Subject: Coastal survey glider, 100 a year

We supply survey vehicles to research institutes and hydrographic offices. They want an underwater glider for shelf seas: a winged vehicle without a propeller that sinks and rises on changes of its own buoyancy, for weeks at a time. We need 100 a year.

It must work to 200 m, make 0.35 m/s over the ground in still water and cover 1,500 km on one set of batteries. The batteries must travel as ordinary air freight, and our bench supplies are 15 V nominal. It should turn tightly in shallow water, and report its position and data by satellite and by 900 MHz radio whenever it surfaces. If its buoyancy drive or main electronics fail at depth, it must still come up.

Our customers change instruments between missions. Allow 4 kg of payload in a section of its own, with the vehicle still neutral when less is fitted. The first set is a pumped CTD in the free flow, an oxygen optode 28 mm across, and two optical sensors that look down. These have M36 x 1.5 threads, faces 56 mm across and bodies reaching 60 mm inward.

Two people launch it from a small boat, so keep it under 65 kg. It must fit a 2.2 m crate with the wings off, and a ramp 1.2 m wide with them on. Wings go on and off without tools, with cold hands. Crews will lift the tail by whatever stands up there: allow 250 N. Batteries are changed in a workshop with hand tools, and the seals must survive many openings.

We know you as a precision machine shop. You have no composite winding, and a hundred a year will not carry injection moulds, so please design within that.

## Design

**What 200 m and two people fix**

At 200 m the sea presses with 1025 x 9.81 x 200 = 2.0 MPa. A glider must weigh what it displaces, so the 65 kg limit is really a limit on volume. A 220 mm hull with 1,290 mm of parallel body displaces 49 litres, and the ends add about 8: 58 kg in sea water. At 240 mm the same layout comes to about 69 kg and is out. I take 220 mm.

Carbon tube would be lighter, but we cannot wind it. Turned 6061 tubes weigh about 4.6 kg each, which the displacement can carry. The wall is 4 mm between the seal lands, with a hoop stress of 2.0 x 110 / 4 = 55 MPa. Buckling governs, so each 500 mm tube keeps two ring frames inside. I estimate collapse at 6 MPa, still to be proved in a pressure pot. The tubes are hard anodised all over and take no screws, so nothing breaks the coating.

The hull is two tubes with a 290 mm instrument bay between them. Flanged joints would need bolts in the flow and holes in the wall. I use plain spigots with two O-rings each, drawn together by one M8 rod along the axis and tightened from the tail. At depth the sea closes each joint with pi x 110² x 2.0 = 76 kN. The rod only has to draw the spigots home and hold them at the surface.

**Moving half a litre against the sea**

An oil pump with an outside bladder suits deep water, but it needs oil, a valve and a second skin. At 200 m a piston can push the sea directly. On a 100 mm effective bore the load is 7,854 mm² x 2.0 MPa, and with the hull's vacuum about 16 kN. A stroke of 31 mm each way gives ±243 cm³, or 2.4 N heavy or light.

A sliding seal would drag over salt and sand, so a rolling diaphragm closes the piston. Its beaded rim is squeezed in a closed groove between front cap and cylinder. The drive is a 20 x 5 ball screw. It needs 16,000 x 0.005 / (2 pi x 0.9) = 14 N m. The gearmotor gives 15 N m at 34 rpm, or 17 kN at 2.8 mm/s, so a full stroke takes 22 s at 15 V, and 28 s or more at the 12 V that the cells average. The margin is only 6%, on an assumed 90% efficiency, so the 90 W motor stays open: if it draws more than its rated 6 A at 16 kN, a stronger one must go in. Current limiting holds the force to 21 kN. The screw is rated 38 kN static and the 51202 thrust bearing about 25 kN. Six M6 studs tightened to 4 kN each clamp the pump to the front cap with 24 kN. The sea pushes on all within the diaphragm's bead, 10,060 mm² x 2.0 MPa = 20 kN, and scatter in tightening can use up the difference, so a higher preload must be worked out before release. A spring brake holds the piston without power. Limit switches trip 1 mm before the hard stops, and the aft stop is the ram's floor on the screw's tip, which spares the bearings.

**Pitch, roll and heading**

Alkaline C cells travel as ordinary freight. The packs hold 94 and 86 Ah at 15 V nominal. Over their life the cells average about 1.2 V, so ten in series give 12 V, and the packs 2.2 kWh together. That much mass should also do the trimming, so I slide the forward pack ±25 mm instead of carrying a separate weight. It wraps round the pump motor in a horseshoe and runs on two 12 mm rods in acetal bushes. In a 26° dive the 8.8 kg pack asks 86 x (sin 26° + 0.2 cos 26°) = 53 N. An M8 lead screw gives 100 N for about 0.1 N m of the gearmotor's 0.2. With 3° of lead in an acetal nut it locks itself and needs no brake. Roll is set once, by swinging the aft pack up to 4° and clamping it.

Steering by rolling a battery turns too widely for shallow water, so the fin has a rudder with ±25° of swing. Its flow load is small: 0.0075 m² x 78 Pa x 25 mm = 0.015 N m. A shaft seal would be one more leak path, so six pairs of magnets work through the 1.4 mm roof of a titanium housing. The roof sees 0.75 x 2.0 x 12.3² / 1.4² = 116 MPa. Titanium, because the housing sits between plastics where no anode reaches it. I expect the magnets to slip at about 0.11 N m and to lag by up to 4°.

**A tail that is also a handle**

The antennas must clear the water, so they are potted into a solid fin on a bent tube, and an air bladder of 1.4 litres lifts the tail at the surface. The crew will grab that fin. The 250 N acts 220 mm aft of the point where the tube leaves its sleeve: 55 N m on a 19 x 4 tube of 316, with a section modulus of 598 mm³, is 92 MPa. The sleeve takes the couple in the aft cap's bore with about 4 kN on each end land.

For a failed pump I add a stainless drop weight of 0.5 kg. In water it weighs 4.3 N, against the 2.4 N of a fully heavy piston, so the vehicle rises. A burn wire fed by a backup battery releases it. With the watchdog and the wire's switch on the main board, the weight would stay on if that board died. Both therefore sit on a small release board of their own beside the air pump, fed only by the backup battery. Armed at launch, it burns the wire when the main board orders it, or when the main board's pulse stays out for one minute, in which a dive goes 0.35 x tan 26° x 60 = 10 m deeper. Each minute that the wire takes to part adds as much. Waiting takes 0.1 mA, which in 50 days is 0.12 Ah of the battery's 1.2 Ah. The weight will not raise a flooded hull.

**Wings, bay and how the pieces are made**

The wings are 4 mm phenolic plate, routed, swept 45° and 1,010 mm across the tips. Screws would be quick to lose on deck. Each wing hooks over two pins and slides forward 7.5 mm until a sprung button rises behind its heel.

The bay's middle is bored 3.6 mm off centre. That leaves 11.4 mm of wall below, where the optical sensors screw in. Five stainless bars of about 0.68 kg each come out as instruments go in.

A hundred a year suits turned caps, tubes and rings, laser-cut plates and bent trays. The fin, rudder and latches are sintered nylon, which needs no mould. The nose dome is thermoformed ASA over a turned plug, screwed on and flooded. The tail cowl is rotomoulded HDPE, 1.6 mm thick, slit along the top so that it can be sprung round the fin.

**Putting it together and opening it again**

The pump goes onto the front cap first, then the frame with the pitch drive and pack, the bulkhead and the fore tube. The bay is built separately. The aft cap carries the electronics tray and the second pack. Harnesses plug together at both ends of the bay, with slack to draw the sections 100 mm apart. The rod catches with the hull still about 80 mm open.

To open it, the cowl comes off, the vacuum plug comes out through a window in the tail boom, and a long hexagon key reaches the rod through the tail. With the bulkhead off, the forward cells slide out behind their rear plate. With the aft tube off, the second pack unbolts from under the tray. Drawing a new vacuum means taking off the cowl, bladder, tail gear and boom, which is slow.

**Check against the request**

- Depth 200 m: to be tested. The worst place is the ledge under the optical sensors, 7.5 mm thick, where I estimate 141 MPa, a factor of 1.7 on yield.
- Speed 0.35 m/s: to be tested. At 26° it allows a drag coefficient of 0.36 on the hull's frontal area.
- Range 1,500 km: to be tested, and tight. About 1,830 dives at 2 kJ take 1.0 kWh. The rest gives 1.0 W over 50 days, less than the 1.3 W that the sensors alone would draw if left on. They must sample part of the time, and cold cells give less. Boards, radios and the piston's return draw on it too, so the hours each unit may run have to be worked out before release.
- Ordinary air freight, 15 V: met, with alkaline packs.
- Tight turns: to be tested.
- Satellite and 900 MHz radio: both fitted; surface reception to be tested.
- Return after a failure: not yet met in fresher water. For a failed pump or a dead main board the weight gives 4.3 N against 2.4 N, which leaves 1.9 N of lift at the density it is trimmed for. Water 3.4 kg/m³ lighter takes all of it, so the weight must be sized for the buyer's freshest water. The release is to be tested.
- Payload 4 kg: met; 0.9 kg is fitted and the bars give way to at least 3.3 kg more, with steel shot in four ballast bottles to trim between the steps.
- Instruments: met for both optical sensors in the bay's underside. The CTD sits on its port side, with its intake's axis 26 mm off the skin; whether the flow is free there is to be tested. Not met for the optode, which sits in the tail cowl, outside the payload section. Moving it costs another sealed port in the bay tube: does the buyer want that, or may it stay?
- Under 65 kg: met at about 58 kg, an estimate good to a few kilograms.
- 2.2 m crate: met, 1.94 m. 1.2 m ramp: met, 1.01 m.
- Wings without tools: met; cold hands to be tried.
- Tail lift 250 N: to be tested. The tube sees 92 MPa with the hand at mid-fin and 140 MPa at the fin's aft end, against a yield of about 205 MPa for 316 annealed by the weld; the fin's bond and the welded foot need a proof load.
- Battery change with hand tools: met. The hull opens with hand tools, and a hand pump supplied with the vehicle draws the new vacuum, with the tail gear off. Seal life over many openings is to be tested.

**Still open**

The model below does not settle these yet:

- Place of the optode: release waits for the buyer's answer.
- Drop weight: to be sized for the buyer's freshest water.
- Pump studs: a preload above 4 kN each, to be worked out.
- Pump motor: a stronger one if it draws more than 6 A at 16 kN.
- Energy: the hours each unit may run.

design.py (build123d, millimetres) builds the pieces and their assembly, and ends with product, the parts list, where each made piece names the folder of its shop programs. Its other words: bodies: what moves as one, the first standing still; joins: how the copies of a body hold; joints: a tree, each at 0 in the pose drawn; holds_by: the pair that keeps a setting, or hand, or load; flexible: thin and springy; stops: copies that meet at the end of a range; couples: gears, screws, belts and cables; followers: pushed along until they touch; springs: their two ends; cables: drawn only; order: each copy with the way it comes from, and how far; show: about six seconds of the product at work; slings: cloth or cord fast to two bodies; in_place: wound, tied or threaded where it sits; yearly: how many are made in a year; spec: the ratings, loads, sizes and flows of such a product; aside: pushed off its place meanwhile; drives: what moves each axis; tools: tool points with their payload; balances: it walks, flies, swims or balances; unit: two parts of one bought reducer or screw. Part 1 of 5:

FILE: design.py
"""X runs from nose to tail, 0 at the middle of the science bay; port is -y. Round pieces and plates are built about their own z, which
station() lays along the hull: a piece's (x, y) is then (to starboard, up)."""
import functools
import math

from build123d import *


SUB = Mode.SUBTRACT
LOW, HIGH = (Align.CENTER, Align.CENTER, Align.MIN), (Align.CENTER, Align.CENTER, Align.MAX)
PITCH = {2: 0.4, 2.5: 0.45, 3: 0.5, 4: 0.7, 5: 0.8, 6: 1, 8: 1.25, 10: 1.5}  # ISO coarse threads
CLEAR = {2: 2.4, 2.5: 2.9, 3: 3.4, 4: 4.5, 5: 5.5, 6: 6.6}  # clearance holes
POINT = 0.3  # length of a 118 degree drill point, in diameters


def polar(r, *angles):
    return [(r * math.cos(math.radians(a)), r * math.sin(math.radians(a))) for a in angles]


def axial(z, points, way=1):
    """Hole mouths on the face at z, which looks along way."""
    return [Plane((u, v, z), x_dir=(1, 0, 0), z_dir=(0, 0, way)).location for u, v in points]


def radial(r, z, *angles):
    """Hole mouths on a cylinder about z."""
    return [Plane((u, v, z), x_dir=(0, 0, 1), z_dir=(u, v, 0)).location for u, v in polar(r, *angles)]


def mouth(at, out):
    return Plane(at, z_dir=out).location


# ---- Hull
AXIS = 110  # height of the hull's axis
HULL_R, BORE_R, RELIEF_R, HULL_L, LAND = 110, 101, 106, 500, 34
FRAME_AT, FRAME_W, RAMP = 178, 4, 10  # a ring frame stands this far from each end of a tube
BAY_RELIEF, BAY_RAMP = (66, 94), 3  # between the optics' seats and the seal lands
BAND_R, BAND_RISE, BAND_ROUGH = 102.2, 3.6, 96  # the bay's middle is bored off centre, which leaves 11.4 mm of wall under the optics
HULL_DOWEL, DOWEL_D, DOWEL_L, DOWEL_SET = (0, -106), 3, 12, 7  # clocks each hull joint
RIM_R, SKID_R, SKID_T = 98, 8, 5.5  # the frames pass the seal lands on plastic skids, which stand proud of their rims
SKIDS = polar(BORE_R - 0.3 - SKID_R, 240, 300, 20, 160)
BAY_L, JOINT_W = 240, 25
X_JOINT = (BAY_L + JOINT_W) / 2
X_BAY = BAY_L / 2 + JOINT_W
X_CAP = X_BAY + HULL_L  # shoulders of both end caps
SPIGOT_R, SPIGOT_L, SPIGOT_BORE = 100.9, 24, 95
GROOVE_R, GROOVE_W, GROOVES = 98.2, 4.7, (5, 14)  # for O-rings 192 x 3.5, stretched 2.3% and squeezed 19%
RIB_R, RIB_W, BAY_PLATE_T = 82, 8, 3
CTD_ANGLE = 200
RIB_SCREWS = polar(87.5, 45, 135, 225, 315)
BAY_LEAK = (0, -88)
BOND_ANGLE, AFT_BOND_ANGLE = 290, 120  # the tags of the lead that ties bay and rings to the aft anode
RING_BOND, AFT_BOND = polar(88, BOND_ANGLE), polar(72, AFT_BOND_ANGLE)
RAIL_TAPS, CTD_TAPS = radial(HULL_R, 0, 0, 180), radial(HULL_R, 0, CTD_ANGLE)
OPTICS_SEAT, OPTICS_SEAT_D, OPTICS_THREAD, OPTICS_AT = 106.1, 57, 36, (-36, 36)
OPTICS_PORTS = [p for z in OPTICS_AT for p in radial(OPTICS_SEAT, z, 270)]
CTD_PORT, CTD_STEM = radial(HULL_R, 0, CTD_ANGLE), 12

# ---- Nose and front cap, from the cap's shoulder
CAP_SKIN, CAP_END_R, CAP_WALL, CAP_BOSS, CAP_FLOOR = -87, 98, -99, -138, -79
DOME_SEAT = [(94.3, 0), (90.9, CAP_WALL - CAP_SKIN)]  # a cone, as steep as the skin
DOME_OUT = [(CAP_END_R, 0), (85.5, -38), (68, -73), (46, -103), (24, -122), (9, -128)]
DOME_WALL, DOME_PORT = 3.5, 18
DOME_GAP = 0.2  # the trimmed rim stands off the cap's shoulder, so that the dome seats on the cone
DOME_SEATS = [m * Rot(0, -16, 0) for m in radial(96.2, -6.5, 45, 135, 225, 315)]
DOME_TAPS = [Pos(0, 0, CAP_SKIN) * m * Pos(0, 0, -3.6) for m in DOME_SEATS]
DOME_TIP = axial(DOME_OUT[-1][1], [(0, 0)], -1)
DOME_VENTS = [m * Rot(0, -19, 0) for m in radial(92, -22, 80, 270)]
ALTIMETER_TILT, BRACKET_Z, BRACKET_T, BRACKET_SCREWS = 26, -24, 2, [(-14, -38), (14, -38)]
BRACKET_TAPS = axial(CAP_BOSS, BRACKET_SCREWS, -1)
NOSE_PORT, NOSE_ANODE = axial(CAP_WALL, [(0, -72)], -1), axial(CAP_WALL, [(0, 73)], -1)
FORE_LEAK_ANGLE = 257  # on the cap's floor, where water gathers in a dive
FORE_LEAK_TAP = axial(CAP_FLOOR, polar(82, FORE_LEAK_ANGLE))

# ---- Buoyancy pump, from the plane of the diaphragm's rim
STROKE, TRIP, HARD_STOP = 31, 32, 33  # each way: 243 cm3 on the 100 mm effective bore; then the limit switch, then the stop
PISTON_R, CYLINDER_BORE, CYLINDER_R, CYLINDER_L = 48, 52, 56, 178
LIP_R, BEAD_R, BEAD_D, BEAD_ROOF, SEAL_R, SEAL_L, SEAT_R = 54.4, 56.6, 3.7, 1.9, 59, 6, 61.5  # the diaphragm's bead is squeezed 22% in a closed groove
RIM_PLANE = CAP_FLOOR - SEAL_L
X_RIM = -X_CAP + RIM_PLANE
RETAINER_T, PISTON_HEAD, PISTON_L = 8, 10, 55
RING_AT, RING_L, RING_SEAT = 45, 7, 46.5
CHAMBER_FLOOR = RIM_PLANE - RETAINER_T - HARD_STOP
RAM_END, RAM_FLAT, ARM_FROM, ARM_TO, ARM_W, ARM_LUG, ARM_SEAT = 127, 29, 92, 126, 11.8, 8, 57
ARM_SCREWS = (113, 121)
ARM_TAPS = [p for z in ARM_SCREWS for p in radial(RAM_FLAT, z, 90)]
SLOT_W, SLOT_FROM, SLOT_TO = 12, ARM_FROM - HARD_STOP - 1, ARM_TO + HARD_STOP + 1
LIMIT_Y, LIMIT_Z, LIMIT_LEAD, LIMIT_RAMP = 20.3, 61, 7.9, 2.2  # a switch trips when the arm's lug is LIMIT_LEAD past its middle
LIMIT_AT = {way: ARM_FROM + ARM_LUG / 2 + way * (TRIP + ARM_LUG / 2 - LIMIT_LEAD) for way in (-1, 1)}  # fore to starboard, aft to port
MOUNT_LEAN, MOUNT_FOOT, MOUNT_SCREWS, MOUNT_PLAY = 21, 4.5, (14, 22), 1.5
MOUNT_TAPS = [p for way, z in LIMIT_AT.items() for s in MOUNT_SCREWS for p in radial(CYLINDER_R, z + way * s, 90 + way * MOUNT_LEAN)]
NUT_FLANGE, NUT_BODY, SCREW_LEAD = 10, 41, 5
NUT_SCREWS = polar(23.5, 0, 45, 135, 180, 225, 315)
RAM_TAPS = axial(RAM_END, NUT_SCREWS)
RETAINER_PINS = axial(-RETAINER_T, polar(30, 0, 180), -1)
RAM_THREAD, SCREW_THREAD_L = PISTON_HEAD + 11, 118
X_SHOULDER = X_RIM + RAM_THREAD + HARD_STOP + SCREW_THREAD_L  # of the ball screw: the ram's floor stops on its tip, which spares the bearings
COLLAR_T, WEB, RADIAL_W = 3, 8, 9
THRUST_BORE = 15  # bore of the shaft washer
THRUST_OD = 32  # outside diameter of the housing washer
THRUST_H = 12  # height
THRUST_HB = 17  # bore of the housing washer, clear of the shaft
THRUST_R = 0.6  # smallest corner radius of the washers
THRUST_BALL = 6.35  # ball diameter
THRUST_N = 10  # balls
KEY_B = 4  # width
KEY_H = 4  # height
KEY_L = 16  # length over the round ends
KEY_CHAMFER = 0.2  # chamfer of the long edges
X_HOUSING = X_RIM + CYLINDER_L
X_THRUST = X_SHOULDER + COLLAR_T + THRUST_H
X_RADIAL = X_THRUST + WEB
HOUSING_R, HOUSING_FLANGE, HOUSING_L, HUB_R, MOTOR_FLANGE_T = 72, 12, 77, 36, 8  # the flange reaches under the studs' washers
SCALLOPS, SCALLOP_D = polar(84.5, *range(30, 360, 60)), 52  # between the studs, for bottles and potentiometer
PUMP_DOWEL, PUMP_DOWEL_OUT = (0, 54.2), 6  # stands out of the housing into the cylinder's notch and the pump plate
X_GEARHEAD = X_HOUSING + HOUSING_L + MOTOR_FLANGE_T
COUPLING_L, COUPLING_R, X_COUPLING, KEYS, COUPLING_SCREW, HUB_KEYWAY = 36, 13, X_SHOULDER + 44, (7, 28), 28, 7.8
STUDS = polar(65, *range(0, 360, 60))
STUD_TAPS = axial(CAP_FLOOR, STUDS)
FLANGE_SCREWS, GEARHEAD_SCREWS = polar(31, 45, 135, 225, 315), polar(20, 0, 90, 180, 270)
HOUSING_TAPS = axial(HOUSING_L, FLANGE_SCREWS)
HOUSING_WINDOW = radial(HUB_R, X_COUPLING + COUPLING_SCREW - X_HOUSING, 90)
COUPLING_TAP = radial(COUPLING_R, COUPLING_SCREW, 0)

# ---- Fore frame and pitch drive
TRAVEL, OVERRUN = 25, 1
X_PLATE, PLATE_T = X_HOUSING + HOUSING_FLANGE, 6
RODS, ROD_D, ROD_L, SLEEVE_L, SLEEVE_FLOOR, BUSH_FLANGE = polar(82, 0, 180), 12, 350, 14, 2, 2
CELL_R, CELLS_L, PACK_PLATE_T, PACK_R = 13.1, 256, 5, 99  # five C cells end to end, with their links and an insulating board at each end
PEG_D, PEG_L, PITCH_PEGS, AFT_PEGS = 12, 4, polar(70, 225, 315), [(-66, -44.9), (66, -44.9)]  # on the end boards
X_ROD = X_PLATE + PLATE_T
X_PACK = X_ROD + (ROD_L - CELLS_L) / 2  # front of the cells
PITCH_CELLS_OUT = polar(85.5, 144, 162, 198, 216, 234, 252, 288, 306, 324, 342, 18, 36)
PITCH_CELLS_IN = polar(58.8, *range(127, 414, 26))
PITCH_POSTS = polar(87, 53, 127, 270)
(LEAD_AT, PITCH_POT), PUMP_POT = polar(84, 68, 112), (0, 72)
SPACER_L, LEAD_BEARING_D, LEAD_BEARING_W, THRUST_PLATE_T, COLLAR_WASHER_L = 14, 16, 5, 2, 3  # a 688 bearing lies in the pump plate
LEAD_D, LEAD_L, LEAD_HUB, LEAD_HUB_R, LEAD_THREAD_FROM = 8, 100, 3, 6.5, 21.5  # from the gearhead's face
LEAD_SHOULDER, LEAD_SCREW_AT = SPACER_L + PLATE_T - LEAD_BEARING_W, 9
LEAD_TAP, SPACER_WINDOW = radial(LEAD_HUB_R, LEAD_SCREW_AT, 0), radial(14, LEAD_SCREW_AT, 0)
LEAD_NUT_SCREWS = polar(10.5, 158, 338)
PITCH_MOTOR_TURN = 68
PITCH_MOTOR_SCREWS = polar(11, *range(PITCH_MOTOR_TURN + 45, 400, 90))
BOTTLE_R, BOTTLE_L, BOTTLE_NECK, NECK_L = 19, 58, 20, 12
CLIP_FOOT, CLIP_WALL, CLIP_BAND, CLIP_WRAP, CLIP_SCREW = 4, 2.4, (24, 54), 108, 10
FORE_BOTTLES, AFT_BOTTLES = (80.5, 210, 330), (63, 90, 270)  # radius and angles
FORE_VENTS, CABLE_WAY_Z = polar(78, 34, 146), 89
POT_L, POT_ROD, LINK_L, LINK_STUD, LINK_THREAD = 100, 104, 12, 5, 6
X_BULKHEAD, BULKHEAD_T, OVAL_T = X_ROD + ROD_L, 8, 10
SIGNAL_SOCKET, OVAL_SCREWS, POWER_PLUG = (-28, 0), [(14, 16), (-48, -14)], (-30, -52)
PLUG_SCREWS, SIGNAL_PLUG_SCREWS = (-14, 14), (-20, 20)
SOCKET_STEM, SOCKET_NOSE, FRAME_PLUG_L, PLUG_STEM, INNER_PLUG_L = 9, 8, 30, 8, 9  # both sockets pass through, and take a plug on each side

PITCH_DRIVE_D = 28  # gearbox diameter
PITCH_DRIVE_MOTOR = 27.7  # motor diameter
PITCH_DRIVE_GEAR = 27  # gearbox length, longer with each stage
PITCH_DRIVE_CAN = 38  # motor length behind it
PITCH_DRIVE_ENC = 0  # encoder's length behind the motor, without its plug; 0 without one
PITCH_DRIVE_SHAFT = 6  # shaft diameter
PITCH_DRIVE_FLAT = 5.5  # shaft thickness at the flat
PITCH_DRIVE_CUT = 12  # length of the flat
PITCH_DRIVE_E = 16  # shaft length from the front face
PITCH_DRIVE_BOSS = 16  # centring boss diameter
PITCH_DRIVE_BH = 2  # centring boss height
PITCH_DRIVE_PCD = 22  # bolt circle
PITCH_DRIVE_N = 4  # tapped holes
PITCH_DRIVE_MS = 3  # thread of the holes
PITCH_DRIVE_DEEP = 5  # depth of the holes
GEARBOX_SCREWS = polar(PITCH_DRIVE_PCD / 2, 45, 135, 225, 315)

LIMIT_HX = -8.6  # lever's hinge along x
LIMIT_HY = 7.6  # lever's hinge above the mounting holes
LIMIT_REACH = 16  # lever's length from its hinge
LIMIT_LIFT = 12.5  # lever's slope at rest
LIMIT_SWING = 10.5  # lever's travel
LIMIT_WIDE = 3.6  # lever width
LIMIT_ROLLER = 4.8  # roller diameter
LIMIT_RISE = 3.4  # roller's axis above the lever
LIMIT_L = 19.8  # case length
LIMIT_H = 10.2  # case height
LIMIT_T = 6.4  # case thickness
LIMIT_BELOW = 2.9  # mounting holes above the case's foot
LIMIT_PITCH = 9.5  # between the mounting holes
LIMIT_HOLE = 2.35  # mounting hole
LIMIT_PX = -2.5  # plunger from the middle, along x
LIMIT_PD = 2  # plunger diameter
LIMIT_TX = [-8, 0.8, 8]  # terminals along x
LIMIT_TERM_W = 3.2  # terminal width
LIMIT_TERM_L = 6.4  # terminal length
LIMIT_TERM_T = 0.5  # terminal thickness
LIMIT_EYE = 1.6  # hole in the terminal
LIMIT_HOLES = [(-LIMIT_PITCH / 2, 0), (LIMIT_PITCH / 2, 0)]

# ---- Bay
SCIENCE_TRAY_Z, TRAY_T, BEND_R = 20, 2, 3
SCIENCE_TRAY_L, SCIENCE_TRAY_W = 2 * X_JOINT + RIB_W, 120
SCIENCE_SCREWS = [(-45, SCIENCE_TRAY_Z + 18), (45, SCIENCE_TRAY_Z + 18)]
BAY_SIGNAL_PLUG, BAY_PLUG, SCIENCE_CABLE_HOLES = (0, 62), (-30, -40), [(90, 0)]
BAR_D, BAR_STATIONS = 20, [(70, 12), (66, -12), (58, -36), (-58, -36), (-66, -12), (-70, 12)]
BARS = BAR_STATIONS[:5]  # three to starboard, against the CTD's weight
PLUG_WINDOW = (-SIGNAL_SOCKET[0], SIGNAL_SOCKET[1])  # the fore harness's plug stands through the front plate
SCIENCE_BOARD, BOARD_T, STANDOFF_L = (110, 70), 1.6, 8
SCIENCE_PLUGS = {"Main board": (48, -6), "CTD": (0, -28), "Fore optics": (-48, 10), "Aft optics": (48, 10)}

# ---- Wings
WING_T, WING_ROOT, WING_TIP, TONGUE = 4, 128, 505, 116.5
WING_ROOT_X, WING_TIP_X, TONGUE_X, WING_HEEL = (-58, 101.5), (325, 432), (-74, 89), 4  # the trailing edge ends in a square heel, which the latch bars
RAIL_H, RAIL_SLOT, RAIL_SLOT_X, RAIL_SEAT, RAIL_CHAMFER = 20, 4.3, (-78, 99.7), 119.5, 6
HOOK_PINS, HOOK_Y, HOOK_SLIDE = (-69, 76), 122, 7.5  # the second pin also bars a wing that is turned round
LATCH_L, LATCH_W, LATCH_R, LATCH_PLAY, LATCH_OUT = 22, 10, 3, 0.3, 3.8  # it stands out of the rail by as much as it travels
X_LATCH = WING_ROOT_X[1] + LATCH_PLAY + LATCH_L / 2
LATCH_FLOOR, X_LATCH_PIN, X_LATCH_SPRING = 112.5, X_LATCH + 5, X_LATCH - 4
LATCH_SPRING_D, LATCH_WIRE, LATCH_COILS, LATCH_FREE, LATCH_FITTED = 6, 0.6, 8, 21, 15  # 5 N out, 9 N pressed

# ---- Aft cap, from its shoulder
RING_W, COWL_SEAT_R, CONE_FROM, CONE_R, CONE_END_R, AFT_FACE, AFT_WALL = 22, 108.2, 34, 100, 50, 88, 14
AFT_SHOULDER, AFT_BORE, AFT_WELL_R, BOSS_R, BOSS_END, TIE_SEAT, PLUG_THREAD = 17, 78, 41, 15, 133, 97, 16
PLUG_RECESS_D, PLUG_RECESS = 20, 1.15  # for an O-ring 16 x 1.5, squeezed 23%
CONE_TO = CONE_FROM + CONE_R - CONE_END_R
AFT_PLATE_T, AFT_PLATE_SCREWS = 4, polar(86, 45, 135, 225, 315)
AFT_POCKETS = [(69, 18, 43), (60, 22, 50), (54, 18, 58)]  # radius, width and floor: the cone is thick only round the fin's socket
AFT_PLATE_TAPS = axial(AFT_SHOULDER, AFT_PLATE_SCREWS, -1)
COWL_SCREW_AT, COWL_ANGLES = 6, (-5, -65, 185, 245)
COWL_TAPS = radial(COWL_SEAT_R, RING_W + COWL_SCREW_AT, *COWL_ANGLES)
BURN_PORT, ANODE_AT, POWER_PORT, STROBE_PORT, OPTODE_PORT, DEPTH_PORT = polar(34, -5, 34, 73, 110, 147, 185)
AIR_PORT = (0, -34)
WET_PORTS = [BURN_PORT, POWER_PORT, STROBE_PORT, OPTODE_PORT]
TAIL_TRAY_SCREWS, BOOM_SCREWS = [(-21, -35), (21, -35)], polar(21.5, 0, 180)
FOOT_R, FOOT_SINK, FOOT_T, FOOT_SCREW, TUBE_SINK = 66, 2, 8, 36, 22
FOOT_BORE, FOOT_LEAD_IN, SLEEVE_D, SLEEVE_OUT = 25, 1.6, 24.9, 12  # a turned sleeve carries the fin tube's seals
FOOT_GROOVE_D, FOOT_GROOVE_W, FOOT_GROOVES = 21.8, 2.7, (5, 12)  # for O-rings 21 x 2, squeezed 19%
LEAD_IN = math.tan(math.radians(30))
SLANT = math.sqrt(0.5)  # the cone stands at 45 degrees
FOOT_SEAT = Plane((0, FOOT_R - FOOT_SINK * SLANT, CONE_TO - FOOT_R + CONE_END_R - FOOT_SINK * SLANT), x_dir=(0, 1, -1), z_dir=(0, 1, 1))
FOOT_FLAT, FOOT_TAP = (-21, 47), [FOOT_SEAT.location * Pos(FOOT_SCREW, 0, 0)]
X_FACE = X_CAP + AFT_FACE

# ---- Aft frame
TIE_D, TIE_L, TIE_THREADS, TIE_NUT_L = 8, 1000, (90, 18), 22  # it catches with the hull 80 mm open, and draws every joint over its O-rings
X_TIE = X_CAP + TIE_SEAT + 10 - TIE_L
X_AFT_PLATE = X_CAP + AFT_SHOULDER - AFT_PLATE_T
TRAY_Z, TRAY_W, X_TRAY = 24, 150, 171
STAY_T, STAY_H, STAY_SCREWS, STAY_SCREW_Z = 3, 47, (575, 637), 38
TRAY_SCREWS = [(way * 62, z) for way in (1, -1) for z in (STAY_SCREW_Z, -STAY_SCREW_Z)]
AFT_WINDOWS, AFT_LEAK_ANGLE = [(-35, -3), (35, -3)], 248
AFT_LEAK = polar(87, AFT_LEAK_ANGLE)[0]
X_AFT_PACK, HANGER_T, HANGER_BOLT, HANGER_BOLTS_Y = 284, 3, 18, (-52, 52)
AFT_CELLS = [(26.4 * k, z) for z, row in ((0.9, (-2.5, -1.5, 1.5, 2.5)), (-22, range(-3, 4)), (-44.9, (-2.5, -1.5, -0.5, 0.5, 1.5, 2.5)), (-67.8, range(-2, 3))) for k in row]
AFT_POSTS, ROLL_CLAMP_R, ROLL = [(-89, 3), (89, 3), (0, -89)], 55, 4
X_HANGERS = (X_AFT_PACK - PACK_PLATE_T, X_AFT_PACK + CELLS_L + PACK_PLATE_T, X_TRAY)  # two carry the pack; the third stands on the hull's seal land
HANGER_WAYS, HANGER_WINDOWS = (-1, 1, 1), polar(58, 215, 325)
MAIN_BOARD, X_MAIN_BOARD = (170, 120), 365
PLUG_X = MAIN_BOARD[0] / 2 - 7  # the sockets stand along the board's front and rear edges, at these y
FRONT_PLUGS = {"Pitch battery": -42, "Aft battery": -30, "Fore harness": 1.5, "Limit switches": 14, "Science board": 24, "Compass": 34, "Radio modem": 44}
REAR_PLUGS = {name: 7.5 * k for k, name in enumerate((
    "Satellite modem", "Air valve", "Depth sensor", "Optode", "Strobe", "Leak probe", "Rudder", "Power plug", "Release board", "Air pump", "Antenna switch", "Beacon"), -6)}
DUMP_PLUG = (-30, -54)  # at the port edge, beside the main switch
MODULES = {  # x, y, length, width, height; the compass has no cell or motor beside it
    "Compass": (217, 26.5, 34, 44, 14), "Backup battery": (482, 52, 52, 34, 45), "Desiccant": (226, 59.5, 56, 20, 28),
    "Satellite modem": (500, -42, 88, 52, 18), "Radio modem": (226, -52, 50, 36, 14), "Beacon": (529, 50, 34, 36, 12), "Antenna switch": (486, 22, 34, 20, 12),
    "Brake resistor": (520, -2, 50, 20, 16), "Air pump": (625, 42, 46, 28, 28), "Air valve": (618, -44, 40, 20, 22),
    "Release board": (585, 46, 30, 40, 12)}  # between the hanger's screw and the air pump

# ---- Tail
X_COWL, COWL_L, COWL_WALL, COWL_SLIT, COWL_TIP_D = X_CAP + RING_W, 378, 1.6, 1, 20
COWL_OUT = [(HULL_R, 0), (109.7, 45), (107, 95), (96, 170), (79.5, 236), (60, 298), (39, 342), (13, COWL_L)]
COWL_SLOT, COWL_SLOT_FROM, COWL_SLOT_TO, COWL_SLOT_NOSE, COWL_TIP_SLOPE = 40, 80, 360, 70, 41
TAIL_TRAY_Z, TAIL_TRAY_T, TAIL_TRAY_W = -18, 3, 64
X_SADDLE, SADDLE_T, SADDLE_HALF, SADDLE_TOP, SADDLE_CROWN = 904, 26, 58, 64, 9
SADDLE_BOLTS_Y, SWITCH_AT = (-22, 22), (0, 54)  # the shorting plug is reached through the gap under the fin's pod
KEY_TUBE_D, KEY_TUBE_BORE, KEY_TUBE_X, KEY_TUBE_SLOT = 19, 16, (808, 1081), (52, 84, 10)
BOOM_L, BOOM_R, BOOM_BORE, BOOM_FLANGE, BOOM_EAR, KEY_TUBE_NOSE = 117, 17, 18.5, 5, 4.5, 42.5
BOOM_SOCKET, BOOM_ROOM = BOSS_END - AFT_FACE, KEY_TUBE_X[0] - X_FACE - 3
BOOM_WINDOW = (BOOM_SOCKET + 13, 24, 23)  # middle, length and height
WEIGHT_Z, WEIGHT_TUBE_D, WEIGHT_BORE, WEIGHT_TUBE_X, WEIGHT_L, X_WEIGHT_END = 28, 32, 26, (858, 1056), 125, 1063
X_BURN, BURN_SCREWS, SEAT_L, SEAT_SCREW = 1043, (-8, 8), 14, 7
WEIGHT_GROOVE, RELEASE_PIN_D, NOTCH, BURN_BLOCK_T = X_BURN - X_WEIGHT_END + WEIGHT_L, 8, 2.3, 5.5  # groove and pin have 30 degree flanks, which do not lock
OPTODE_AT, OPTODE_D, OPTODE_X = (-39, 12), 28, (896, 984, 1008)
WINDOW_FROM, WINDOW_NOSE, WINDOW_TO, WINDOW_H = 301, 26, OPTODE_X[2] - X_COWL + 1, OPTODE_D + 1
BLADDER_X, BLADDER_R, BLADDER_SCREWS = (775, 898), (94, 71), [(825, -24), (825, 24)]

# ---- Fin, from the nose of its pod, on the tube's axis
X_FIN, FIN_Z, FIN_TUBE_D, FIN_TUBE_WALL, FIN_TUBE_BEND, SOCKET = 835, 102, 19, 4, 95, 58
POD = [(0, 12, -12, 12), (14, 15.5, -16.5, 13.8), (38, 18, -20, 15), (68, 19, -21.5, 16), (100, 19, -21.5, 16), (134, 19, -21.5, 16),
       (166, 19, -21.5, 16), (194, 15.5, -19, 16), (220, 5, -13, 15)]  # x, half width, bottom, top
BLADE = [(6, 19, 17), (181, 70, 13.7)]  # z, leading edge, thickness
ROOT_BLEND, TOP_BLEND = 6, [BLADE[1], (187, 72, 16), (191, 73, 23)]  # from the blade into the pod, and into the cap
HINGE, TRAILING, RUDDER_Z, RUDDER_R, RUDDER_SWING = 167, 216, (17.5, 170), 4.5, 25
CAP_OUTLINE, CAP_Z = [(69, 0), (104, -52), (176, -46), (219, 0), (176, 46), (104, 52)], (191, 195, 203)
COVER_X, COVER_W, LAND_Z, COVER_T = (64, 191), 34, -24, 9  # it runs on aft under the whole drive housing
POD_DRAIN = 116  # a notch on each side, over the cover, floods and drains the room of the drive's plug
COVER_SCREWS, COVER_SEAT = [(70, 0), (110, -12.5), (110, 12.5)], 4.2
TUBE_KEY = (5, 4)  # length and width of the notches by which the tube clocks the fin
RADIO_ANTENNA, ANTENNA_X, ANTENNA_FOOT, ANTENNA_SLOT, PATCH_X, PATCH_FEED = (30, 1.6, 160), 120, 28, 5, 108, 99
POTTING_L, DAM_L, DAM_SQUEEZE, POTTING_HEAD, PLUG_ROOM = 40, 8, 0.5, 16, (78, 18)
FIN_LEADS = {"rudder": (0, -3, 3), "radio": (2.8, 0.4, 2.5), "beacon": (-2.8, 0.4, 2.5), "patch": (0, 3.2, 1.8)}  # place in the fin tube, and diameter
DRIVE_X, DRIVE_W, DRIVE_TOP, DRIVE_ROOF, DRIVE_PORT_Z = (119, 174), 31, 4.7, 1.4, -7.5  # the rudder's dry drive housing
WELL_FROM, WELL_D, WELL_TOP, ROTOR_R, ROTOR_H, MOTOR_SEAT = 146, 24.8, -1, 12, 5.2, -13.3
DRIVE_SCREWS, DRIVE_SEAT = [(x, way * 10.3) for x in (126, 180) for way in (1, -1)], 5.5
SERVO_CASE, SERVO_MID, SERVO_DOWN, SERVO_TOP, SPLINE_D, SPLINE_L = (22.8, 12.2, 22.7), -5.3, 15.9, 10.8, 4.8, 3  # micro servo, from its output's axis and its ears
RUDDER_MOTOR_SCREWS = [(HINGE + SERVO_MID + s, 0) for s in (-13.9, 13.9)]
MAGNETS, MAGNET_L, LID_T = polar(7.5, *range(30, 360, 60)), 4, 0.5
STOCK_D, STOCK_FLAT, STOCK_L, STOCK_FLAT_L, STOCK_PIN, STOCK_PIN_D = 6, 2.2, 28, 16, 22, 2.5
STOCK_Z, DISC_T, FINGER_T, FINGER_W, FINGER_SWING = DRIVE_TOP + 2 * LID_T, 4.6, 2.2, 7, 27
X_STROBE, STROBE_BASE = 816, (-19, 26)
LAMP_SPIGOT, LAMP_SPIGOT_L, LAMP_FLAT = 10, 10, 4.5


# ---- Features

def half_section(*corners):
    """The face that is revolved about z, from (radius, z) corners; a third number is the radius of the arc that ends there."""
    with BuildSketch(Plane.XZ) as section:
        with BuildLine():
            for a, b in zip(corners, corners[1:] + corners[:1]):
                RadiusArc(a[:2], b[:2], b[2]) if len(b) > 2 else Line(a[:2], b[:2])
        make_face()
    return section.sketch


def sleeve(bore, outside, z0, z1, edge=0.4):
    """Half section of a ring with broken edges, from its radii."""
    return half_section((bore + edge, z0), (outside - edge, z0), (outside, z0 + edge), (outside, z1 - edge), (outside - edge, z1), (bore + edge, z1), (bore, z1 - edge), (bore, z0 + edge))


def spigot(z, way):
    """Corners of a hull spigot with its two O-ring grooves, from the shoulder at z to the bore."""
    grooves = [c for g in GROOVES for c in ((SPIGOT_R, g), (GROOVE_R, g), (GROOVE_R, g + GROOVE_W), (SPIGOT_R, g + GROOVE_W))]
    corners = [(SPIGOT_R, 0), *grooves, (SPIGOT_R, SPIGOT_L - 2), (SPIGOT_R - 1, SPIGOT_L), (SPIGOT_BORE + 0.5, SPIGOT_L), (SPIGOT_BORE, SPIGOT_L - 0.5)]
    return [(r, z + way * s) for r, s in corners]


def drill_depth(d, depth):
    return depth + 3 * PITCH[d]


def drilled(mouths, d, depth, point=True):
    """Holes down from each mouth."""
    corners = [(0, 0, 0.5), (d / 2, 0, 0.5), (d / 2, 0, -depth), (0, 0, -depth - POINT * d * point)]
    with Locations(*mouths):
        add(Solid.revolve(Face(Wire.make_polygon(corners)), 360, Axis.Z), mode=SUB)


def bored(mouths, d, depth):
    drilled(mouths, d, depth, point=False)


def tapped(mouths, d, depth):
    """Blind threads, drilled three pitches deeper."""
    bored(mouths, d, depth)
    drilled(mouths, d - PITCH[d], drill_depth(d, depth))


def countersunk(mouths, d, depth):
    """For ISO 10642 heads."""
    with Locations(*mouths):
        CounterSinkHole(CLEAR[d] / 2, 1.125 * d, depth, 90)


def dowel_holes(mouths, pressed):
    """For the hull's dowels."""
    drilled(mouths, DOWEL_D + (-0.03 if pressed else 0.2), DOWEL_SET + (1 if pressed else -1))


def holes(points, d):
    """Round holes in a sketch."""
    with Locations(*points):
        Circle(d / 2, mode=SUB)


def shifted(points, by):
    return [(u + by[0], v + by[1]) for u, v in points]


def beside(centre, steps):
    return [(centre[0] + s, centre[1]) for s in steps]


def clip_screws(bottles):
    r, *angles = bottles
    return [p for a in angles for p in shifted(polar(CLIP_SCREW, a - 90, a + 90), polar(r, a)[0])]


def board_holes(size, centre=(0, 0)):
    return [(centre[0] + u * (size[0] / 2 - 5), centre[1] + v * (size[1] / 2 - 5)) for u in (-1, 1) for v in (-1, 1)]


def module_screws(name):
    x, y, length = MODULES[name][:3]
    return beside((x, y), (6 - length / 2, length / 2 - 6))


def flange(start, end, t, leg, angle=90):
    """Bends a flange up from the sheet's edge start to end; the sheet lies to the left. Gives the plane of its inner face: origin at the bend's end, y up the leg."""
    a, b = Vector(*start), Vector(*end)
    along = (b - a).normalized()
    hinge = Axis(a + Vector(0, 0, t + BEND_R), -along)
    add(Solid.revolve(Face(Wire.make_polygon([a, b, b + Vector(0, 0, t), a + Vector(0, 0, t)])), angle, hinge))
    middle = Vertex(*((a + b) / 2 + Vector(0, 0, t))).rotate(hinge, angle).center()
    inner = Plane(middle, x_dir=-along, z_dir=Vector(0, 0, 1).rotate(Axis((0, 0, 0), -along), angle))
    with BuildSketch(inner) as outline:
        Rectangle((b - a).length, leg, align=(Align.CENTER, Align.MIN))
        fillet(outline.vertices().group_by(Axis.Y)[-1], 4)
    extrude(outline.sketch, amount=t, dir=-inner.z_dir)
    return inner


# ---- Hull

HULL_DOWEL_HOLES = axial(0, [HULL_DOWEL], -1) + axial(HULL_L, [HULL_DOWEL])


def make_hull_tube():
    # With its two ring frames it collapses at 6 MPa, three times the rated depth
    # hard anodised aluminium, relieved between the seal lands
    # It is coated all over and holds no screw, so it needs no anode
    with BuildPart() as tube:
        near, far = FRAME_AT - FRAME_W / 2, FRAME_AT + FRAME_W / 2
        end = [(RELIEF_R, far + RAMP), (BORE_R, far), (BORE_R, near), (RELIEF_R, near - RAMP),
               (RELIEF_R, LAND + RAMP), (BORE_R, LAND), (BORE_R, 3), (BORE_R + 1.1, 0), (HULL_R - 0.5, 0), (HULL_R, 0.5)]  # 20 degree lead-in
        revolve(half_section(*end, *[(r, HULL_L - z) for r, z in reversed(end)]), Axis.Z)
        dowel_holes(HULL_DOWEL_HOLES, False)
    return tube.part


BAY_DOWEL_HOLES, RING_DOWELS = ([m for way in (-1, 1) for m in axial(way * length / 2, [HULL_DOWEL], way)] for length in (BAY_L, JOINT_W))
FRONT_DOWEL, AFT_DOWEL = axial(0, [HULL_DOWEL]), axial(0, [HULL_DOWEL], -1)


BAND_SLOPE = BAY_RAMP / (RELIEF_R - BAND_ROUGH)
BAY_BOND = [Rot(0, 0, BOND_ANGLE) * Plane((RELIEF_R - 4, 0, BAY_RELIEF[0] + BAY_RAMP - 4 * BAND_SLOPE), x_dir=(-1, 0, -BAND_SLOPE), z_dir=(-BAND_SLOPE, 0, 1)).location]  # on the band's flank


def bay_tube_blank():
    with BuildPart() as blank:
        near, far = BAY_RELIEF
        end = [(BAND_ROUGH, near), (RELIEF_R, near + BAY_RAMP), (RELIEF_R, far - BAY_RAMP), (BORE_R, far), (BORE_R, BAY_L / 2 - 3), (BORE_R + 1.1, BAY_L / 2), (HULL_R - 0.5, BAY_L / 2), (HULL_R, BAY_L / 2 - 0.5)]
        revolve(half_section(*end, *[(r, -z) for r, z in reversed(end)]), Axis.Z)
    return blank.part


def make_bay_tube():
    with BuildPart() as tube:
        add(bay_tube_blank())
        with Locations((0, BAND_RISE)):
            Cylinder(BAND_R, 2 * (BAY_RELIEF[0] + BAY_RAMP), mode=SUB)
        tapped(BAY_BOND, 3, 6.5)
        with Locations(*OPTICS_PORTS):
            Cylinder(OPTICS_SEAT_D / 2, 10, align=LOW, mode=SUB)
        bored(OPTICS_PORTS, OPTICS_THREAD, 12)  # M36 x 1.5
        bored(CTD_PORT, CTD_STEM, 13)
        dowel_holes(BAY_DOWEL_HOLES, False)
    return tube.part


def make_joint_ring():
    with BuildPart() as ring:
        end = [(HULL_R, JOINT_W / 2 - 0.5), (HULL_R - 0.5, JOINT_W / 2), *spigot(JOINT_W / 2, 1), (SPIGOT_BORE, RIB_W / 2), (RIB_R, RIB_W / 2)]
        revolve(half_section(*end, *[(r, -z) for r, z in reversed(end)]), Axis.Z)
        bored(axial(RIB_W / 2, RIB_SCREWS), 4, RIB_W)
        tapped(RAIL_TAPS + CTD_TAPS, 5, 12)
        bored(axial(RIB_W / 2, [BAY_LEAK, *RING_BOND]), 3, RIB_W)
        dowel_holes(RING_DOWELS, True)
    return ring.part


def make_front_cap():
    with BuildPart() as cap:
        revolve(half_section(
            (6, CAP_BOSS), (60, CAP_BOSS), (62, CAP_BOSS + 2), (62, CAP_WALL), *[(r, CAP_SKIN + z) for r, z in reversed(DOME_SEAT)],
            (CAP_END_R, CAP_SKIN), (HULL_R, 0, -325), *spigot(0, 1), (SPIGOT_BORE, -62), (89, CAP_FLOOR),
            (SEAL_R + 0.55, CAP_FLOOR), (SEAL_R + 0.05, CAP_FLOOR - 0.5), (SEAL_R + 0.05, RIM_PLANE - 1), (CYLINDER_BORE + 0.5, RIM_PLANE - 1),
            (CYLINDER_BORE, RIM_PLANE - 1.5), (CYLINDER_BORE, CHAMBER_FLOOR), (6, CHAMBER_FLOOR)), Axis.Z)
        tapped(STUD_TAPS, 6, 12)
        tapped(DOME_TAPS, 4, 9)
        tapped(BRACKET_TAPS, 4, 7)
        tapped(NOSE_ANODE, 6, 11)
        tapped(FORE_LEAK_TAP, 3, 5)
        dowel_holes(FRONT_DOWEL, True)
        bored(NOSE_PORT, 10, CAP_FLOOR - CAP_WALL)  # M10 x 1
    return cap.part


def within(skin, wall):
    """Points of the curve that runs a wall's thickness inside the spline through skin."""
    curve = Edge.make_spline([Vector(p) for p in skin])
    turn = math.copysign(90, skin[-1][1])
    return [tuple(Vector(p) + curve.tangent_at(Vector(p)).rotate(Axis.Z, turn) * wall)[:2] for p in skin]


def fairing_section(skin, wall=0):
    """Half section of all that lies a wall's thickness within a fairing's skin, from its open mouth to its flat tip."""
    points, tip = within(skin, wall), skin[-1][1] - math.copysign(wall, skin[-1][1])
    with BuildSketch(Plane.XZ) as section:
        with BuildLine():
            Spline(*points)
            Polyline(points[-1], (0, points[-1][1]), (0, -tip), (points[0][0], -tip), points[0])
        make_face()
        Polygon((0, 0), (2 * HULL_R, 0), (2 * HULL_R, tip), (0, tip), align=None, mode=Mode.INTERSECT)
    return section.sketch


def make_nose_dome():
    # Drawn from sheet. Flooded; the sea reaches the pump through the hole at its tip
    with BuildPart() as dome:
        revolve(fairing_section(DOME_OUT), Axis.Z)
        revolve(fairing_section(DOME_OUT, DOME_WALL), Axis.Z, mode=SUB)
        split(bisect_by=Plane.XY.offset(-DOME_GAP), keep=Keep.BOTTOM)
        bored(DOME_TIP, DOME_PORT, 2 * DOME_WALL)
        countersunk(DOME_SEATS, 4, 5)
        bored(DOME_VENTS, 5, 6)
    return dome.part


ALTIMETER_SEAT = Pos(0, BRACKET_Z, BRACKET_T + BEND_R) * Rot(90 - ALTIMETER_TILT, 0, 0) * Pos(0, 29, -BEND_R - BRACKET_T) * Rot(180, 0, 0)
ALTIMETER_SCREWS = [(-13, 0), (13, 0)]


def make_altimeter_bracket():
    with BuildPart() as bracket:
        with BuildSketch() as foot:
            with Locations((0, BRACKET_Z)):
                Rectangle(44, 24, align=(Align.CENTER, Align.MAX))
            fillet(foot.vertices().group_by(Axis.Y)[0], 4)
            holes(BRACKET_SCREWS, CLEAR[4])
        extrude(amount=BRACKET_T)
        flange((22, BRACKET_Z), (-22, BRACKET_Z), BRACKET_T, 47, 90 - ALTIMETER_TILT)
        bored([ALTIMETER_SEAT * p for p in axial(0, ALTIMETER_SCREWS)], CLEAR[4], BRACKET_T + 1)
    return bracket.part


def aft_pocket(r, width, floor):
    with BuildSketch(Plane.XY.offset(floor)) as pocket:
        SlotArc(Edge.make_circle(r, Plane.XY, 135, 405), width)
    return pocket.sketch


def aft_cap_blank():
    with BuildPart() as blank:
        floor = AFT_FACE - AFT_WALL
        revolve(half_section(
            (7.25, TIE_SEAT), (7.25, BOSS_END - 15), (PLUG_THREAD / 2, BOSS_END - 15), (PLUG_THREAD / 2, BOSS_END - PLUG_RECESS),
            (PLUG_RECESS_D / 2, BOSS_END - PLUG_RECESS), (PLUG_RECESS_D / 2, BOSS_END), (BOSS_R - 1, BOSS_END), (BOSS_R, BOSS_END - 1),
            (BOSS_R, AFT_FACE), (CONE_END_R - 3, AFT_FACE), (CONE_END_R - 2, AFT_FACE - 1), (CONE_END_R - 2, CONE_TO), (CONE_END_R, CONE_TO), (CONE_R, CONE_FROM),
            (COWL_SEAT_R - 1, CONE_FROM), (COWL_SEAT_R, CONE_FROM - 1), (COWL_SEAT_R, RING_W), (HULL_R - 0.5, RING_W), (HULL_R, RING_W - 0.5), (HULL_R, 0),
            *spigot(0, -1), (SPIGOT_BORE, AFT_SHOULDER), (AFT_BORE, AFT_SHOULDER), (AFT_BORE, 31), (AFT_WELL_R + 27, 31), (AFT_WELL_R, 58), (AFT_WELL_R, floor), (4.5, floor), (4.5, TIE_SEAT)), Axis.Z)
    return blank.part


def make_aft_cap():
    with BuildPart() as cap:
        add(aft_cap_blank())
        for r, width, floor in AFT_POCKETS:
            extrude(aft_pocket(r, width, floor), amount=floor - AFT_SHOULDER, dir=(0, 0, -1), mode=SUB)
        with Locations(FOOT_SEAT.location * Pos(sum(FOOT_FLAT) / 2, 0, 0)):  # flat for the fin's foot
            Box(FOOT_FLAT[1] - FOOT_FLAT[0], 100, 4, align=LOW, mode=SUB)
        bored([FOOT_SEAT.location], FOOT_BORE, TUBE_SINK + 3)  # deep enough for the fin to serve as a handle
        with Locations(FOOT_SEAT):
            Cone(FOOT_BORE / 2, FOOT_BORE / 2 + FOOT_LEAD_IN * LEAD_IN, FOOT_LEAD_IN, align=HIGH, mode=SUB)
        tapped(FOOT_TAP, 5, 9)
        bored(axial(AFT_FACE, [*WET_PORTS, DEPTH_PORT, AIR_PORT]), 10, AFT_WALL + 1)  # M10 x 1
        tapped(axial(AFT_FACE, [ANODE_AT]), 6, 8)
        tapped(axial(AFT_FACE, TAIL_TRAY_SCREWS), 5, 8.5)
        tapped(axial(AFT_FACE, BOOM_SCREWS), 4, 8.5)
        tapped(AFT_PLATE_TAPS, 5, 10)
        tapped(COWL_TAPS, 4, 9)
        dowel_holes(AFT_DOWEL, True)
    return cap.part


def make_tie_rod():
    with BuildPart() as rod:
        r = TIE_D / 2
        revolve(half_section((0, 0), (r - 1, 0), (r, 1), (r, TIE_L - 1), (r - 1, TIE_L), (0, TIE_L)), Axis.Z)
    return rod.part


TIE_SOCKET, TIE_SOCKET_L, TIE_VENT = 8, 7, (4, 1.5)


def make_tie_nut():
    # The hull is pumped out through the slot across its seat
    with BuildPart() as nut:
        revolve(half_section((TIE_D / 2, 0), (6.5, 0), (7, 0.5), (7, TIE_NUT_L - 0.5), (6.5, TIE_NUT_L), (TIE_D / 2, TIE_NUT_L)), Axis.Z)
        with BuildSketch(Plane.XY.offset(TIE_NUT_L)):
            RegularPolygon(TIE_SOCKET / 2 + 0.05, 6, major_radius=False)
        extrude(amount=-TIE_SOCKET_L, mode=SUB)
        Box(20, *TIE_VENT, align=LOW, mode=SUB)
    return nut.part


# ---- Buoyancy pump

CYLINDER_NOTCH = Plane((0, 45, CYLINDER_L), x_dir=(0, 0, 1), z_dir=(0, 1, 0))


def make_pump_cylinder():
    # Its collar seats on the front cap, and so sets the squeeze of the diaphragm's bead behind the lip
    with BuildPart() as cylinder:
        revolve(half_section(
            (CYLINDER_BORE + 1, 0, -1), (LIP_R - 0.4, 0), (LIP_R, 0.4), (LIP_R, BEAD_ROOF), (SEAL_R - 0.4, BEAD_ROOF), (SEAL_R, BEAD_ROOF + 0.4), (SEAL_R, SEAL_L), (SEAT_R, SEAL_L), (SEAT_R, SEAL_L + 4),
            (CYLINDER_R, SEAL_L + 7), (CYLINDER_R, CYLINDER_L - 0.6), (CYLINDER_R - 0.6, CYLINDER_L), (CYLINDER_BORE + 0.6, CYLINDER_L), (CYLINDER_BORE, CYLINDER_L - 0.6), (CYLINDER_BORE, 1)), Axis.Z)
        with BuildSketch(Plane((0, 45, (SLOT_FROM + SLOT_TO) / 2), x_dir=(0, 0, 1), z_dir=(0, 1, 0))):
            SlotCenterToCenter(SLOT_TO - SLOT_FROM, SLOT_W)
        with BuildSketch(CYLINDER_NOTCH):
            SlotCenterToCenter(2 * PUMP_DOWEL_OUT + 1, 4.1)
        extrude(amount=20, mode=SUB)
        bored(MOUNT_TAPS, 3, 5)
    return cylinder.part


MOUNT_TOP = Pos(0, LIMIT_Y, -LIMIT_Z) * Rot(MOUNT_LEAN, 0, 0) * Pos(0, 0, CYLINDER_R + MOUNT_FOOT)


def make_limit_mount():
    # Saddles the pump's cylinder, and is set along it in its slot. From the switch's mounting holes
    with BuildPart() as mount:
        with BuildSketch():
            RectangleRounded(16, 9, 1.5)
        extrude(amount=-14)
        with BuildSketch(MOUNT_TOP):
            with Locations((4, 0)):
                RectangleRounded(MOUNT_SCREWS[1] + 2, 9, 1.5, align=(Align.MIN, Align.CENTER))
            with Locations((sum(MOUNT_SCREWS) / 2, 0)):
                SlotCenterToCenter(MOUNT_SCREWS[1] - MOUNT_SCREWS[0] + 2 * MOUNT_PLAY, CLEAR[3], mode=SUB)
        extrude(amount=-2 * MOUNT_FOOT)
        with Locations((0, LIMIT_Y, -LIMIT_Z)):
            Cylinder(CYLINDER_R, 80, rotation=(0, 90, 0), mode=SUB)
        bored(axial(0, LIMIT_HOLES), 1.7, 14)
    return mount.part

def make_piston():
    with BuildPart() as piston:
        lip, barb = RING_AT + RING_L + 0.2, RING_SEAT + 0.7  # the guide ring snaps over it
        revolve(half_section((5.25, 0), (PISTON_R - 3, 0), (PISTON_R, 3, -3), (PISTON_R, RING_AT), (RING_SEAT, RING_AT), (RING_SEAT, lip), (barb, lip), (barb, lip + 0.5), (RING_SEAT - 0.3, PISTON_L),
                             (43.5, PISTON_L), (43.5, PISTON_HEAD + 2), (22.5, PISTON_HEAD + 2), (22.05, PISTON_HEAD + 1.5), (22.05, PISTON_HEAD), (5.25, PISTON_HEAD)), Axis.Z)
    return piston.part


def make_guide_ring():
    with BuildPart() as ring:
        revolve(sleeve(RING_SEAT + 0.02, CYLINDER_BORE - 0.15, 0, RING_L, 0.3), Axis.Z)
    return ring.part


RETAINER_STUD = (PISTON_HEAD - 3, RAM_THREAD - 1)


def make_retainer():
    with BuildPart() as retainer:
        r, tip = PISTON_R - 1, RETAINER_STUD[1]
        revolve(half_section((0, -RETAINER_T), (r - 2, -RETAINER_T), (r, 2 - RETAINER_T, -2), (r, -1.6), (r - 1, -0.6, -1), (5, -0.6), (5, tip - 1.2), (3.8, tip), (0, tip)), Axis.Z)
        drilled(RETAINER_PINS, 5, 3.5)  # for a pin spanner
    return retainer.part


def make_ram():
    with BuildPart() as ram:
        pilot = RAM_END - NUT_BODY - 1
        revolve(half_section((5, PISTON_HEAD), (21.5, PISTON_HEAD), (22, PISTON_HEAD + 0.5), (22, ARM_FROM - 12), (30, ARM_FROM - 4), (30, RAM_END - 0.5), (29.5, RAM_END),
                             (18.6, RAM_END), (18.05, RAM_END - 0.6), (18.05, pilot), (12.5, pilot), (12.5, RAM_THREAD), (5, RAM_THREAD)), Axis.Z)
        with Locations((0, RAM_FLAT + 2, ARM_FROM)):
            Box(30, 4, 2 * RAM_END, mode=SUB)
        bored(ARM_TAPS, 4, 13)
        tapped(RAM_TAPS, 6, 12)
    return ram.part


def arm_side():
    with BuildSketch() as side:
        lug = ARM_FROM + ARM_LUG
        Polygon((ARM_FROM, RAM_FLAT), (ARM_TO, RAM_FLAT), (ARM_TO, ARM_SEAT), (lug, ARM_SEAT), (lug, ARM_TOP), (ARM_FROM, ARM_TOP), align=None)
        fillet(side.vertices().sort_by_distance((lug, ARM_SEAT, 0))[0], 2.2)
    return side.sketch


def make_guide_arm():
    # Slides in the cylinder's slot, takes the nut's torque, drives the potentiometer and trips the limit switches. x along the hull, y outward
    with BuildPart() as arm:
        extrude(arm_side(), amount=ARM_W / 2, both=True)
        for ramp in ARM_RAMPS:
            extrude(arm_ramp(*ramp), amount=ARM_TOP - LIMIT_Z, mode=SUB)
        bored(ARM_HOLES, CLEAR[4], ARM_SEAT - RAM_FLAT)
        bored(ARM_POT_TAP, 4, ARM_LUG)
    return arm.part


def arm_ramp(x, way):
    """The corner of the lug that meets a switch's roller."""
    with BuildSketch(Plane((x, LIMIT_Z, way * ARM_W / 2), x_dir=(1, 0, 0), z_dir=(0, 1, 0))) as corner:
        RegularPolygon(LIMIT_RAMP, 4)
    return corner.sketch


ARM_TOP, ARM_RAMPS = PUMP_POT[1] + 6, [(ARM_FROM, -1), (ARM_FROM + ARM_LUG, 1)]
ARM_HOLES = [mouth((x, ARM_SEAT, 0), (0, 1, 0)) for x in ARM_SCREWS]
ARM_POT_TAP = [mouth((ARM_FROM, PUMP_POT[1], 0), (-1, 0, 0))]


def make_thrust_collar():
    with BuildPart() as collar:
        revolve(sleeve(7.55, 14, 0, COLLAR_T, 0.3), Axis.Z)
    return collar.part


def bearing_housing_blank():
    with BuildPart() as blank:
        thrust, seat = X_THRUST - X_HOUSING, X_RADIAL - X_HOUSING
        revolve(half_section(
            (16.5, 0), (40, 0), (44, -4), (CYLINDER_BORE - 0.6, -4), (CYLINDER_BORE - 0.05, -3.4), (CYLINDER_BORE - 0.05, 0), (HOUSING_R, 0), (HOUSING_R, HOUSING_FLANGE),
            (HUB_R, HOUSING_FLANGE), (HUB_R, HOUSING_L - 0.6), (HUB_R - 0.6, HOUSING_L), (25.5, HOUSING_L), (25, HOUSING_L - 0.5), (25, seat + RADIAL_W),
            (16.5, seat + RADIAL_W), (15.99, seat + RADIAL_W - 0.5), (15.99, seat), (13.5, seat), (13.5, seat - 1), (9, seat - 1), (9, thrust), (16.5, thrust)), Axis.Z)  # seats for a 51202 and a 6002
    return blank.part


HOUSING_CUTS = [*((p, SCALLOP_D) for p in SCALLOPS), (LEAD_AT, PITCH_DRIVE_D + 1)]


def make_bearing_housing():
    # The studs clamp the pump plate straight onto its six lobes, so the plate stays flat
    with BuildPart() as housing:
        add(bearing_housing_blank())
        for centre, d in HOUSING_CUTS:
            bored(axial(HOUSING_FLANGE, [centre]), d, HOUSING_FLANGE)
        bored(axial(HOUSING_FLANGE, STUDS), CLEAR[6], HOUSING_FLANGE)
        tapped(HOUSING_TAPS, 4, 10)
        bored(HOUSING_WINDOW, 8, 13)
        bored(axial(HOUSING_FLANGE, [PUMP_DOWEL]), 3.97, HOUSING_FLANGE)
    return housing.part


def make_coupling():
    with BuildPart() as coupling:
        revolve(sleeve(6, COUPLING_R, 0, COUPLING_L, 0.5), Axis.Z)
        Box(HUB_KEYWAY, KEY_B, COUPLING_L, align=(Align.MIN, Align.CENTER, Align.MIN), mode=SUB)  # keyway DIN 6885
        bored(COUPLING_TAP, 4, 6)
    return coupling.part


def make_motor_flange():
    with BuildPart() as plate:
        t = MOTOR_FLANGE_T
        revolve(half_section((13.5, -3), (24.5, -3), (24.95, -2.5), (24.95, 0), (HUB_R, 0), (HUB_R, t - 0.5), (HUB_R - 0.5, t), (16.5, t), (16.05, t - 0.5), (16.05, t - 4.5), (13.5, t - 4.5)), Axis.Z)
        bored(axial(t, FLANGE_SCREWS), CLEAR[4], t)
        bored(axial(t, GEARHEAD_SCREWS), CLEAR[5], t + 3)
    return plate.part


# ---- Fore frame and pitch drive

def make_pump_plate():
    with BuildPart() as plate:
        with BuildSketch():
            Circle(RIM_R)
            holes([(0, 0)], 2 * HUB_R + 0.4)
            holes([PUMP_DOWEL], 4.1)
            holes(STUDS + RODS, CLEAR[6])
            holes(clip_screws(FORE_BOTTLES), 4)
            holes(FORE_VENTS, 20)
            with Locations((0, CABLE_WAY_Z)):
                SlotOverall(24, 9, mode=SUB)
            holes([LEAD_AT], LEAD_BEARING_D)
            holes(shifted(PITCH_MOTOR_SCREWS, LEAD_AT), CLEAR[3])
            holes([PUMP_POT, PITCH_POT], 12)  # M12 x 1
            holes(SKIDS, 3)
        extrude(amount=PLATE_T)
    return plate.part


def make_skid():
    with BuildPart() as skid:
        revolve(half_section((CLEAR[3] / 2, 0), (SKID_R, 0), (SKID_R, SKID_T - 1), (SKID_R - 1, SKID_T), (CLEAR[3] / 2, SKID_T)), Axis.Z)
    return skid.part


def make_bottle_clip():
    # The closed bottle snaps in from +x, and lies between the foot and the lip
    with BuildPart() as clip:
        bore, lip = BOTTLE_R + 0.1, CLIP_FOOT + BOTTLE_L + 0.3
        outside = bore + CLIP_WALL
        Cylinder(bore, CLIP_FOOT, align=LOW)
        for inner, z0, z1, wrap in ((bore, 0, lip, 45), (bore, *CLIP_BAND, CLIP_WRAP), (14.2, lip, lip + CLIP_WALL, 45)):  # spine, band, lip
            revolve(Rot(0, 0, 180 - wrap) * half_section((inner, z0), (outside, z0), (outside, z1), (inner, z1)), Axis.Z, 2 * wrap)
        countersunk(axial(CLIP_FOOT, polar(CLIP_SCREW, 90, 270)), 4, CLIP_FOOT)
    return clip.part


def rod_with_threads(d, length, thread, depth):
    with BuildPart() as rod:
        revolve(half_section((0, 0), (d / 2 - 0.5, 0), (d / 2, 0.5), (d / 2, length - 0.5), (d / 2 - 0.5, length), (0, length)), Axis.Z)
        tapped(axial(0, [(0, 0)], -1) + axial(length, [(0, 0)]), thread, depth)
    return rod.part


def make_guide_rod():
    return rod_with_threads(ROD_D, ROD_L - 2 * SLEEVE_FLOOR, 6, 14)


def make_pack_post():
    return rod_with_threads(8, CELLS_L, 4, 9)


def make_stop_sleeve():
    # A cup over the rod's end, which the rod's screw clamps
    with BuildPart() as stop:
        bore = ROD_D / 2 + 0.05
        revolve(half_section((CLEAR[6] / 2, 0), (9, 0), (9, SLEEVE_L - 0.4), (8.6, SLEEVE_L), (bore + 0.4, SLEEVE_L), (bore, SLEEVE_L - 0.4), (bore, SLEEVE_FLOOR), (CLEAR[6] / 2, SLEEVE_FLOOR)), Axis.Z)
    return stop.part


def flanged_bush(bore, body, flange_r, flange_t, length):
    """Half section, from radii: the flange lies below z = 0."""
    return half_section((bore + 0.5, -flange_t), (flange_r, -flange_t), (flange_r, 0), (body, 0), (body, length - 0.5), (body - 0.5, length), (bore + 0.5, length), (bore, length - 0.5), (bore, 0.5 - flange_t))


BUSH_BARB = PACK_PLATE_T + 0.3


def make_pack_bush():
    # Its barb snaps through the pack's plate
    with BuildPart() as bush:
        bore, length = ROD_D / 2 + 0.2, 12
        revolve(half_section((bore + 0.5, -BUSH_FLANGE), (10, -BUSH_FLANGE), (10, 0), (7.98, 0), (7.98, BUSH_BARB), (8.3, BUSH_BARB), (8.3, BUSH_BARB + 1), (7.5, length),
                             (bore + 0.5, length), (bore, length - 0.5), (bore, 0.5 - BUSH_FLANGE)), Axis.Z)
    return bush.part


def make_pitch_pack_plate():
    # A horseshoe: the pack wraps round the pump's motor, and the cables pass through the gap
    # The front plate and the posts stay on the rods as a carriage; spent cells slide off behind the rear plate
    with BuildPart() as plate:
        with BuildSketch() as shoe:
            Circle(PACK_R)
            Circle(HUB_R + 4, mode=SUB)
            Rectangle(28, PACK_R + 1, align=(Align.CENTER, Align.MIN), mode=SUB)
            fillet([v for v in shoe.vertices() if v.Y > 1], 3)
            holes(RODS, 16)
            holes(PITCH_POSTS, CLEAR[4])
            holes(PITCH_PEGS, PEG_D + 0.4)
            holes([LEAD_AT], 14.2)
            holes(shifted(LEAD_NUT_SCREWS, LEAD_AT), 3)
            holes([PITCH_POT], 4)
        extrude(amount=PACK_PLATE_T)
        countersunk(axial(0, PITCH_POSTS, -1), 4, PACK_PLATE_T)
    return plate.part


def make_lead_screw():
    # M8 x 1.25, 3 degrees of lead: it holds the pack without a brake
    with BuildPart() as screw:
        r, bore = LEAD_D / 2, PITCH_DRIVE_E + 0.5
        revolve(half_section((3.3, LEAD_HUB), (LEAD_HUB_R, LEAD_HUB), (LEAD_HUB_R, LEAD_SHOULDER - 1), (5.2, LEAD_SHOULDER - 1), (5.2, LEAD_SHOULDER), (r, LEAD_SHOULDER),
                             (r, LEAD_L - 1), (r - 1, LEAD_L), (0, LEAD_L), (0, bore + 2.75), (2.9, bore + 1), (2.9, bore), (3, bore), (3, LEAD_HUB + 0.3)), Axis.Z)
        bored(LEAD_TAP, 3, 5)
    return screw.part
